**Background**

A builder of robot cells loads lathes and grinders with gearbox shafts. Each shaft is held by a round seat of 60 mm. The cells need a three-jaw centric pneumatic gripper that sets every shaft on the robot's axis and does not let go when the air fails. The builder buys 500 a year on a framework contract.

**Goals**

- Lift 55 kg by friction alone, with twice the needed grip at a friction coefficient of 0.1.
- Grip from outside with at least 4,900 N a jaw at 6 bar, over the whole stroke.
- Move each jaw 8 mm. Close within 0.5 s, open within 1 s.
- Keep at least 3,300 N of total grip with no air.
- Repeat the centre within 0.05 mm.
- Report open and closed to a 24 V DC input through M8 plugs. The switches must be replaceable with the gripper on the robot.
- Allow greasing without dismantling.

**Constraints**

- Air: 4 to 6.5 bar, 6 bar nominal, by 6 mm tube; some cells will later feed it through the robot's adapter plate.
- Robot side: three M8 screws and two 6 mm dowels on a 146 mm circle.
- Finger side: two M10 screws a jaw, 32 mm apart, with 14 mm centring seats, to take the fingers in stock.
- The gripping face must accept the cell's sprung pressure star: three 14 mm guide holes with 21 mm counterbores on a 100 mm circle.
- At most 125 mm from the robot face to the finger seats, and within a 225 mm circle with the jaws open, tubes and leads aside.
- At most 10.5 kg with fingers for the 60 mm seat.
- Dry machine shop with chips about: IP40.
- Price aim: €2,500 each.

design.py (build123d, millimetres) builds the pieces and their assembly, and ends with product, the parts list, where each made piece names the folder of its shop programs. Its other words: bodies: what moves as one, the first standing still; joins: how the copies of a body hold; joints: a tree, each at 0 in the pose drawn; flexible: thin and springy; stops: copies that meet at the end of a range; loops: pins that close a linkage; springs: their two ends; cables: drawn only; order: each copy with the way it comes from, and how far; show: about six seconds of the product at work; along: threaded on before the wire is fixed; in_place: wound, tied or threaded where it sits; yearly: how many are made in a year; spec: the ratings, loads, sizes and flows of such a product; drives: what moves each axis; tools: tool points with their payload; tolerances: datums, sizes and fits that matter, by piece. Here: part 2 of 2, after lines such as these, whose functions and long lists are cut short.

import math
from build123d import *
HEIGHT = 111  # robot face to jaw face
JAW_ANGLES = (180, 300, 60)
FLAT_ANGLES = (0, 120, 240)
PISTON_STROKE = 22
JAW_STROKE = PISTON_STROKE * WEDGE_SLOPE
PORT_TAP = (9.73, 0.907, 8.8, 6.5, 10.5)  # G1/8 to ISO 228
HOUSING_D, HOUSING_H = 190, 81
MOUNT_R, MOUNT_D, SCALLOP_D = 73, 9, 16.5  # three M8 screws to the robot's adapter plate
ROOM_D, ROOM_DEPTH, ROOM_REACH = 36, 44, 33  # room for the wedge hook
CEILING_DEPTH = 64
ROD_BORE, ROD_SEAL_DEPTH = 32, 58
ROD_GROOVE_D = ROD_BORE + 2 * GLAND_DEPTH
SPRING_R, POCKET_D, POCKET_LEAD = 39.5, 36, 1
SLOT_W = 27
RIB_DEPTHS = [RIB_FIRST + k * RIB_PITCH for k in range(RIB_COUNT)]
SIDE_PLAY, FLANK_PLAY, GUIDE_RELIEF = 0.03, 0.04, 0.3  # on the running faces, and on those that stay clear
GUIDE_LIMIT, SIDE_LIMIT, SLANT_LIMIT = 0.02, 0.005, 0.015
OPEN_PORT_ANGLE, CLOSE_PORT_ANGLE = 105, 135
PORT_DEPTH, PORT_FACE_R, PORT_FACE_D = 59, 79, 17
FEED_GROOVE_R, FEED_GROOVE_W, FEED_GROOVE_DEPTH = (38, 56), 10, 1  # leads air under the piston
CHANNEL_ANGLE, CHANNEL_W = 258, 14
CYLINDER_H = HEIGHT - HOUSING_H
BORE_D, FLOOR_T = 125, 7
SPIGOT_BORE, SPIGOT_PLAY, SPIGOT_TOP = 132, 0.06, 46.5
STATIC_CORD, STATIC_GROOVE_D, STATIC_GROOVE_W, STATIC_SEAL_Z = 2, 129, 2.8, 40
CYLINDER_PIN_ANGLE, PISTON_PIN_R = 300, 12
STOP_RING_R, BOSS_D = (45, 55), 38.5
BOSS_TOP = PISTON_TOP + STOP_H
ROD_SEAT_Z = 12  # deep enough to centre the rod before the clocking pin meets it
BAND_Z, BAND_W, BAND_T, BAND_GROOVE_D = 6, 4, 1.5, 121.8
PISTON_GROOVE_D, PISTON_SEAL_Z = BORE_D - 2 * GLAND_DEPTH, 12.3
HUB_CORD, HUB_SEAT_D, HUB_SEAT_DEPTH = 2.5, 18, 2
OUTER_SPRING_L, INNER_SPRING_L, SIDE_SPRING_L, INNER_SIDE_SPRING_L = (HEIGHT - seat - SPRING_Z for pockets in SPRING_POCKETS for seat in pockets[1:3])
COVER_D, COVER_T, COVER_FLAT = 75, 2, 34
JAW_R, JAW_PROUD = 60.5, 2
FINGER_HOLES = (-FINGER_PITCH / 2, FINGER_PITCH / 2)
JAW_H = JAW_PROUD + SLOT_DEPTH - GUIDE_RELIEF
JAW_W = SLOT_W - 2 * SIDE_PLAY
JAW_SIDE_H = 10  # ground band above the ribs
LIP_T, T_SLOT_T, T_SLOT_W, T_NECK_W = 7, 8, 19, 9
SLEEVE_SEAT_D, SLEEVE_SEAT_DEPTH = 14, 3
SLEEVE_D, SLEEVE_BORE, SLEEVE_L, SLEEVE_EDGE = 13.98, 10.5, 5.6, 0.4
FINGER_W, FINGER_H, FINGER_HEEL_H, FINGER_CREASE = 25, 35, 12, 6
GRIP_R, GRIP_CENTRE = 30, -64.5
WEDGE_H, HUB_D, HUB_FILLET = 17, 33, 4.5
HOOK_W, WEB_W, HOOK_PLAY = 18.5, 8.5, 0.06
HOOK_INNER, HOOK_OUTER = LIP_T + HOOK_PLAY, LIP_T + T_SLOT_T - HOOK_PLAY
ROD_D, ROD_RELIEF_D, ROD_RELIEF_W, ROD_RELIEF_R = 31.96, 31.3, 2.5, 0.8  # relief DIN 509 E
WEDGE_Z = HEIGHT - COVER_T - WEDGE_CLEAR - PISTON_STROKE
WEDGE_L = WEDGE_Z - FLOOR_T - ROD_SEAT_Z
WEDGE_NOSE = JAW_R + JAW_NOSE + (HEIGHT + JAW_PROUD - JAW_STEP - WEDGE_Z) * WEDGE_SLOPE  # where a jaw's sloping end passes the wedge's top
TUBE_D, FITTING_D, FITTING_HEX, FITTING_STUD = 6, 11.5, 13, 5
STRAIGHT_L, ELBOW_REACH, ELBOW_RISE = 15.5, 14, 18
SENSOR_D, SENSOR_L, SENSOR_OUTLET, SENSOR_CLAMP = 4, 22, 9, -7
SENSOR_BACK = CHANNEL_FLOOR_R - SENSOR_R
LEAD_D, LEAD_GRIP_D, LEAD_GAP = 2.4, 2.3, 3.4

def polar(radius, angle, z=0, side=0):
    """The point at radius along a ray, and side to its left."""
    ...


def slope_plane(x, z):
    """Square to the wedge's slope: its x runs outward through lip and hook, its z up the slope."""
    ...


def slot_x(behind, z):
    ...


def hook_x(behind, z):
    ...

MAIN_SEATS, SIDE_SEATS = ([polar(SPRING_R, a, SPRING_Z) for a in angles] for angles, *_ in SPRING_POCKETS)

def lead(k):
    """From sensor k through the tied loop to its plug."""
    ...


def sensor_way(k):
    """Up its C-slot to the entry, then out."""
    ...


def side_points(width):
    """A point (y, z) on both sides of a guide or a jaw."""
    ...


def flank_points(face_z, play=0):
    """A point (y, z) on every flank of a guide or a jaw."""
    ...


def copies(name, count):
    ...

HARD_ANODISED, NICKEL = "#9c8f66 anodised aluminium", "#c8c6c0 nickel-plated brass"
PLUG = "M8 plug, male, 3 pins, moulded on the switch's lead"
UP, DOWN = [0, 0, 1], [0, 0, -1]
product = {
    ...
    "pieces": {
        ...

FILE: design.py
        "Piston seal": {"bought": "quad ring 117.07 x 3.53 (AS568-247), NBR 70", "material": "rubber NBR", "finish": "black rubber", "grams": 4.5},
        "Rod seal": {"bought": "quad ring 31.34 x 3.53 (AS568-218), NBR 70", "material": "rubber NBR", "finish": "black rubber", "grams": 1.3},
        "Cylinder seal": {"bought": "ORING 129x2", "material": "rubber NBR"},
        "Hub seal": {"bought": "ORING 13x2.5", "material": "rubber NBR"},
        "Air way seal": {"bought": "ORING 3.5x1.5", "material": "rubber NBR"},
        **{f"{kind} fitting": {"bought": f"push-in fitting G1/8 for 6 mm tube, {form}, with sealing ring", "material": "brass", "finish": NICKEL, "grams": grams,
                               "threads": [{"male": True, "d": PORT_TAP[0], "pitch": PORT_TAP[1], "from": [0, 0, 0], "to": [0, 0, -FITTING_STUD]}]}
           for kind, form, grams in (("Straight", "straight", 13), ("Elbow", "swivel elbow", 24))},
        # A switch is sold as one unit with its screw, lead, lead sleeve and plug; they are listed apart
        "Magnetic switch": {"bought": "magnetic switch MMS 22-SA for 4 mm C-slot, PNP, 24 V 50 mA", "material": "PA6", "finish": "black plastic", "grams": 3,
                            "threads": [{"male": False, "d": 2, "pitch": 0.4, "from": [SENSOR_BACK, 0, SENSOR_CLAMP], "to": [-SENSOR_D / 2, 0, SENSOR_CLAMP]}]},
        "Switch screw": {"bought": "ISO4026 M2x4"},
        "Plug body": {"bought": PLUG, "material": "PVC", "finish": "black plastic", "grams": 2},
        "Plug coupling": {"bought": PLUG, "material": "brass", "finish": NICKEL, "grams": 4},
        "Lead sleeve": {"bought": "heat-shrink cable marker 3.2 x 11", "material": "HDPE", "finish": "white plastic", "grams": 0.05},
        "Marker tag": {"bought": "cable marker tag 30 x 10", "material": "HDPE", "finish": "#e4e4e6 plastic", "grams": 0.7},
        **{name: {"bought": "cable tie 2.5 x 100", "material": "PA6", "finish": "black plastic", "grams": 0.1} for name in ("Marker tie", "Pair tie", "Loop tie")},
    },
    "bodies": {
        "housing": ["Housing-1"],
        "piston": ["Piston-1", "Wedge hook-1", "Rod screw-1", "Clocking pin-1", "Magnet-1", "Guide band-1", "Piston seal-1", "Hub seal-1"],
        **{f"jaw {k}": [f"Base jaw-{k}", f"Top jaw-{k}", f"Grease nipple-{k}",
                        *[f"{name}-{n}" for name in ("Centring sleeve", "Jaw screw") for n in (2 * k - 1, 2 * k)]] for k in (1, 2, 3)},
    },
    "joins": [["Name plate-1", "Housing-1", "glue"], ["Magnet-1", "Piston-1", "glue"]],
    "joints": [
        {"name": "stroke", "type": "slide", "on": "housing", "moves": "piston", "at": [0, 0, FLOOR_T + PISTON_SEAL_Z], "axis": UP, "range": [0, PISTON_STROKE]},
        *[{"name": f"jaw {k}", "type": "slide", "on": "housing", "moves": f"jaw {k}", "at": list(polar(JAW_R, a, HEIGHT - RIB_DEPTHS[1])),
           "axis": list(polar(1, a)), "range": [0, JAW_STROKE]} for k, a in enumerate(JAW_ANGLES, 1)],
    ],
    "stops": [{"joint": "stroke", "at": 0, "between": ["Piston-1", "Cylinder-1"]},
              {"joint": "stroke", "at": PISTON_STROKE, "between": ["Piston-1", "Housing-1"]}],
    "loops": [{"between": [f"jaw {k}", "piston"], "type": "slot", "axis": list(polar(0, a, side=1)), "along": list(slope_plane(0, 0).z_dir.rotate(Axis.Z, a)),
               "at": list(slope_plane(WEDGE_NOSE, WEDGE_Z).from_local_coords((LIP_T + T_SLOT_T / 2, 0, -WEDGE_H / 2)).rotate(Axis.Z, a))}
              for k, a in enumerate(JAW_ANGLES, 1)],
    "springs": [{"copy": f"{name}-{k}", "from": ["piston", list(at)], "to": ["housing", list(at + Vector(0, 0, length))]}
                for name, seats, length in (("Outer spring", MAIN_SEATS, OUTER_SPRING_L), ("Inner spring", MAIN_SEATS, INNER_SPRING_L),
                                            ("Side spring", SIDE_SEATS, SIDE_SPRING_L), ("Inner side spring", SIDE_SEATS, INNER_SIDE_SPRING_L))
                for k, at in enumerate(seats, 1)],
    # The rod side of the piston at 6 bar, and at the 6.5 bar that is allowed at most. The springs add 2450 N closed and 3870 N open.
    # Less 200 N for the seals, and through the greased wedge and guides at 60 % efficiency, each closed jaw gets 5000 N, and keeps 1240 N when the air fails.
    # Forces and speed are those of closing; it opens against the springs at half that speed
    "drives": [{"joint": "stroke", "by": ["Cylinder-1", "Piston-1"], "rated": 6880, "peak": 7450, "speed": 55}],
    "tools": [{"on": "Top jaw-1", "at": list(polar(JAW_R + GRIP_CENTRE + GRIP_R, JAW_ANGLES[0], HEIGHT + JAW_PROUD + FINGER_H / 2)), "payload_kg": 55}],
    # Air: 6 bar from the robot's 5/2 valve; the straight fitting opens, the elbow closes.
    # 24 V DC from the robot's input module, 60 mA a switch at most: pin 1 plus, pin 3 minus, pin 4 signal.
    # Magnetic switch-1 (open) reaches its input by the first lead and plug, Magnetic switch-2 (closed) by the second.
    "cables": [{"d": LEAD_D, "finish": "black rubber", "through": lead(k)} for k in (0, 1)],
    # Guides, T-slots and T-heads are greased at assembly with DIN 51825 KPF2K-20 (lithium, EP, MoS2), and in service through the nipples, jaws open.
    # Bore, rod, seals, guide band and springs get a pneumatic grease for NBR, DIN 51825 K2K-30.
    "order": [
        {"put": ["Housing-1"]},
        {"put": ["Rod seal-1"], "from": UP, "travel": 65},
        *[{"put": [f"Base jaw-{k}"], "from": list(polar(1, a)), "travel": 90} for k, a in enumerate(JAW_ANGLES, 1)],
        {"put": ["Wedge hook-1"], "from": UP, "travel": 95},
        {"put": ["Cover plate-1"], "from": UP, "travel": 10},
        {"put": copies("Cover screw", 3), "from": UP, "travel": 15},
        # The housing is turned over; the cover backs the wedge hook.
        {"put": copies("Outer spring", 3) + copies("Side spring", 3), "from": DOWN, "travel": 75},
        {"put": copies("Inner spring", 3) + copies("Inner side spring", 3), "from": DOWN, "travel": 75},
        {"group": "piston", "steps": [
            {"put": ["Piston-1"]},
            {"put": ["Clocking pin-1", "Magnet-1", "Hub seal-1", "Piston seal-1"], "from": UP, "travel": 20},
            {"put": ["Guide band-1"], "from": DOWN, "travel": 15}]},
        # A press takes the piston down on the springs to its stop on the housing: the seat centres the rod, then the pin clocks it.
        # The wedge hook stays unloaded until the screw, with thread lock, draws it off the cover into the seat.
        {"put": ["@piston"], "from": DOWN, "travel": 40},
        {"put": ["Rod screw-1"], "from": DOWN, "travel": 70},
        {"put": copies("Air way seal", 2), "from": DOWN, "travel": 30},
        {"group": "cylinder", "steps": [
            {"put": ["Cylinder-1"]},
            {"put": ["Clocking pin-2", "Cylinder seal-1"], "from": UP, "travel": 30},
            {"put": copies("Port plug", 2), "from": DOWN, "travel": 10},  # all three with thread sealant
            {"put": ["Port plug-3"], "from": list(polar(1, OPEN_PORT_ANGLE)), "travel": 15}]},
        {"put": ["@cylinder"], "from": DOWN, "travel": 50},
        {"put": copies("Cylinder screw", 6), "from": DOWN, "travel": 50},  # with thread lock, as are the cover and jaw screws
        *[{"put": [f"Magnetic switch-{k + 1}"], "path": sensor_way(k)} for k in (0, 1)],
        {"put": copies("Switch screw", 2), "from": list(polar(1, CHANNEL_ANGLE)), "travel": 30},
        *[{"put": [f"Grease nipple-{k}"], "from": list(polar(1, a)), "travel": 20} for k, a in enumerate(JAW_ANGLES, 1)],
        {"put": ["Name plate-1"] + copies("Centring sleeve", 6), "from": UP, "travel": 15},
        {"put": copies("Top jaw", 3), "from": UP, "travel": 15},
        {"put": copies("Jaw screw", 6), "from": UP, "travel": 60},
        {"put": ["Straight fitting-1"], "from": list(polar(1, OPEN_PORT_ANGLE)), "travel": 30},
        {"put": ["Elbow fitting-1"], "from": list(polar(1, CLOSE_PORT_ANGLE)), "travel": 30},
        *[{"put": [f"Plug body-{k}", f"Plug coupling-{k}"], "from": UP, "travel": 150} for k in (1, 2)],
        {"put": copies("Lead sleeve", 2) + copies("Marker tag", 3), "from": UP, "travel": 150},
        {"put": ["Marker tag-4"], "from": DOWN, "travel": 40},
        {"put": copies("Marker tie", 2) + copies("Pair tie", 3) + ["Loop tie-1"], "in_place": "tied"},
    ],
    "show": [{"move": {"stroke": PISTON_STROKE}, "seconds": 1.5}, {"move": {"stroke": PISTON_STROKE / 2}, "seconds": 1},
             {"move": {"stroke": PISTON_STROKE / 2}, "seconds": 1}, {"move": {"stroke": PISTON_STROKE}, "seconds": 1},
             {"move": {"stroke": 0}, "seconds": 1.5}],
    # Sizes and limits are those of the finished piece; anodised fits are cut with room for the coat.
    # They leave 0.005 to 0.055 of play on each side of a guide, 0.005 to 0.075 on each flank, and 0.03 to 0.09 on each slope of a T-head.
    # Flanks that bear together are finished by one tool in one set-up, so they share the load. The datums of the hardened pieces are ground first.
    "tolerances": {
        "Housing": {"general": "ISO 2768-fH", "datums": [list(polar(MOUNT_R, 15, -HOUSING_H)), [ROD_BORE / 2, 0, -ROOM_DEPTH - 5],
                                                         list(polar(JAW_R, JAW_ANGLES[0], -JAW_SIDE_H / 2, SLOT_W / 2))], "features": [
            {"at": [ROD_BORE / 2, 0, -ROOM_DEPTH - 5], "size": "JS7", "ra": 0.8},
            {"at": [SPIGOT_BORE / 2, 0, -CEILING_DEPTH - 5], "size": "JS7", "position": 0.04, "ra": 0.8},
            {"at": [ROD_GROOVE_D / 2, 0, -ROD_SEAL_DEPTH], "size": "JS8", "position": 0.05, "ra": 1.6},
            *[{"at": list(polar(r, 30, -depth)), "place": 0.1}
              for r, depth in ((JAW_R, 0), (COVER_FLAT, COVER_T), (JAW_R, CEILING_DEPTH))],
            {"at": list(polar(ROOM_REACH, JAW_ANGLES[0], -ROOM_DEPTH)), "place": 0.1},
            *[{"at": list(polar(JAW_R, a, z, y)), "place": GUIDE_LIMIT, "ra": 0.8} for a in JAW_ANGLES for y, z in side_points(SLOT_W) + flank_points(0)]]},
        "Cylinder": {"general": "ISO 2768-mK", "datums": [list(polar(MOUNT_R, 15, CYLINDER_H)), [(SPIGOT_BORE - SPIGOT_PLAY) / 2, 0, CYLINDER_H + 5]], "features": [
            {"at": [(SPIGOT_BORE - SPIGOT_PLAY) / 2, 0, CYLINDER_H + 5], "size": "js7", "ra": 0.8},
            {"at": [BORE_D / 2, 0, CYLINDER_H], "size": "JS8", "position": 0.03, "ra": 0.3},
            {"at": [STATIC_GROOVE_D / 2, 0, STATIC_SEAL_Z], "size": "js9", "position": 0.05, "ra": 1.6},
            {"at": [sum(STOP_RING_R) / 2, 0, FLOOR_T], "place": 0.1}]},
        "Piston": {"general": "ISO 2768-fH", "datums": [[-PISTON_PIN_R, 0, ROD_SEAT_Z], [ROD_BORE / 2, 0, ROD_SEAT_Z + 3]], "features": [
            {"at": [ROD_BORE / 2, 0, ROD_SEAT_Z + 3], "size": "JS7"},
            {"at": [PISTON_GROOVE_D / 2, 0, PISTON_SEAL_Z], "size": "js8", "position": 0.05, "ra": 1.6},
            {"at": [BAND_GROOVE_D / 2, 0, BAND_Z], "size": "js8", "position": 0.03},
            *[{"at": [r, 0, z], "place": 0.05} for r, z in ((sum(STOP_RING_R) / 2, 0), (BOSS_D / 2 - 1, BOSS_TOP), (HUB_SEAT_D / 2 - 1, ROD_SEAT_Z - HUB_SEAT_DEPTH))]]},
        "Wedge hook": {"general": "ISO 2768-fH", "datums": [[-PISTON_PIN_R, 0, -WEDGE_L], [ROD_D / 2, 0, -WEDGE_L / 2]], "features": [
            {"at": [ROD_D / 2, 0, -WEDGE_L / 2], "size": "h6", "ra": 0.2},
            {"at": [PISTON_PIN_R, 0, 0], "place": 0.1},
            {"at": list(polar(WEDGE_NOSE + LIP_T, JAW_ANGLES[0], -WEDGE_H)), "place": 0.1},
            *[{"at": list(polar(hook_x(behind, -5), a, -5, way * (WEB_W + HOOK_W) / 4)), "place": SLANT_LIMIT, "ra": 0.4}
              for a in JAW_ANGLES for behind, way in ((HOOK_INNER, -1), (HOOK_INNER, 1), (HOOK_OUTER, 0))]]},
        "Base jaw": {"general": "ISO 2768-fH", "datums": [[0, 0, 0], [0, JAW_W / 2, -JAW_SIDE_H / 2], [FINGER_HOLES[0], SLEEVE_SEAT_D / 2, -SLEEVE_SEAT_DEPTH / 2]], "features": [
            *[{"at": [FINGER_HOLES[1], y, z], "place": SIDE_LIMIT, "ra": 0.4} for y, z in side_points(JAW_W)],
            *[{"at": [FINGER_HOLES[1], y, z], "place": SLANT_LIMIT, "ra": 0.4} for y, z in flank_points(-JAW_PROUD, FLANK_PLAY)],
            *[{"at": [slot_x(behind, -JAW_H / 2), way * (T_NECK_W + T_SLOT_W) / 4, -JAW_H / 2], "place": SLANT_LIMIT, "ra": 0.4}
              for behind, way in ((LIP_T, -1), (LIP_T, 1), (LIP_T + T_SLOT_T, 0))],
            *[{"at": [x, SLEEVE_SEAT_D / 2, -SLEEVE_SEAT_DEPTH / 2], "size": "H7", "position": 0.02} for x in FINGER_HOLES]]},
        "Top jaw": {"general": "ISO 2768-mK", "datums": [[0, 0, 0], [FINGER_HOLES[0], SLEEVE_SEAT_D / 2, SLEEVE_SEAT_DEPTH / 2]],
                    "features": [{"at": [x, SLEEVE_SEAT_D / 2, SLEEVE_SEAT_DEPTH / 2], "size": "H8", "position": 0.04} for x in FINGER_HOLES]},
        "Centring sleeve": {"general": "ISO 2768-mK", "features": [{"at": [SLEEVE_D / 2, 0, SLEEVE_L / 2], "size": "h6"}]},
    },
    "spec": {
        "grams": 9200,
        "volts": 24,
        "ip": 40,
        "mates": [["Cylinder-1", "PCD 146"]],
        "work": [{"drive": "stroke", "by": "fluid", "out": "jaw 1", "travel": 8, "newtons": 4900, "rated": 6880}],
        "loads": [{"in": "Cylinder-1", "bar": 6.5},
                  *[{"on": f"Top jaw-{k}", "newtons": 4900, "way": list(polar(1, a)), "at": list(polar(JAW_R + GRIP_CENTRE + GRIP_R, a, HEIGHT + JAW_PROUD + FINGER_H / 2))}
                    for k, a in enumerate(JAW_ANGLES, 1)]],
        "flows": [{"of": "air", "bar": 6, "bore": 2.5, "in": list(polar(PORT_FACE_R + STRAIGHT_L - 2, OPEN_PORT_ANGLE, HEIGHT - PORT_DEPTH)),
                   "out": list(polar(FEED_GROOVE_R[0], OPEN_PORT_ANGLE, FLOOR_T))},
                  {"of": "air", "bar": 6, "bore": 2.5, "in": list(polar(PORT_FACE_R + ELBOW_REACH, CLOSE_PORT_ANGLE, HEIGHT - PORT_DEPTH + ELBOW_RISE - 2)),
                   "out": list(polar(SPRING_R, FLAT_ANGLES[1], HEIGHT - PORT_DEPTH))}],
    },
}
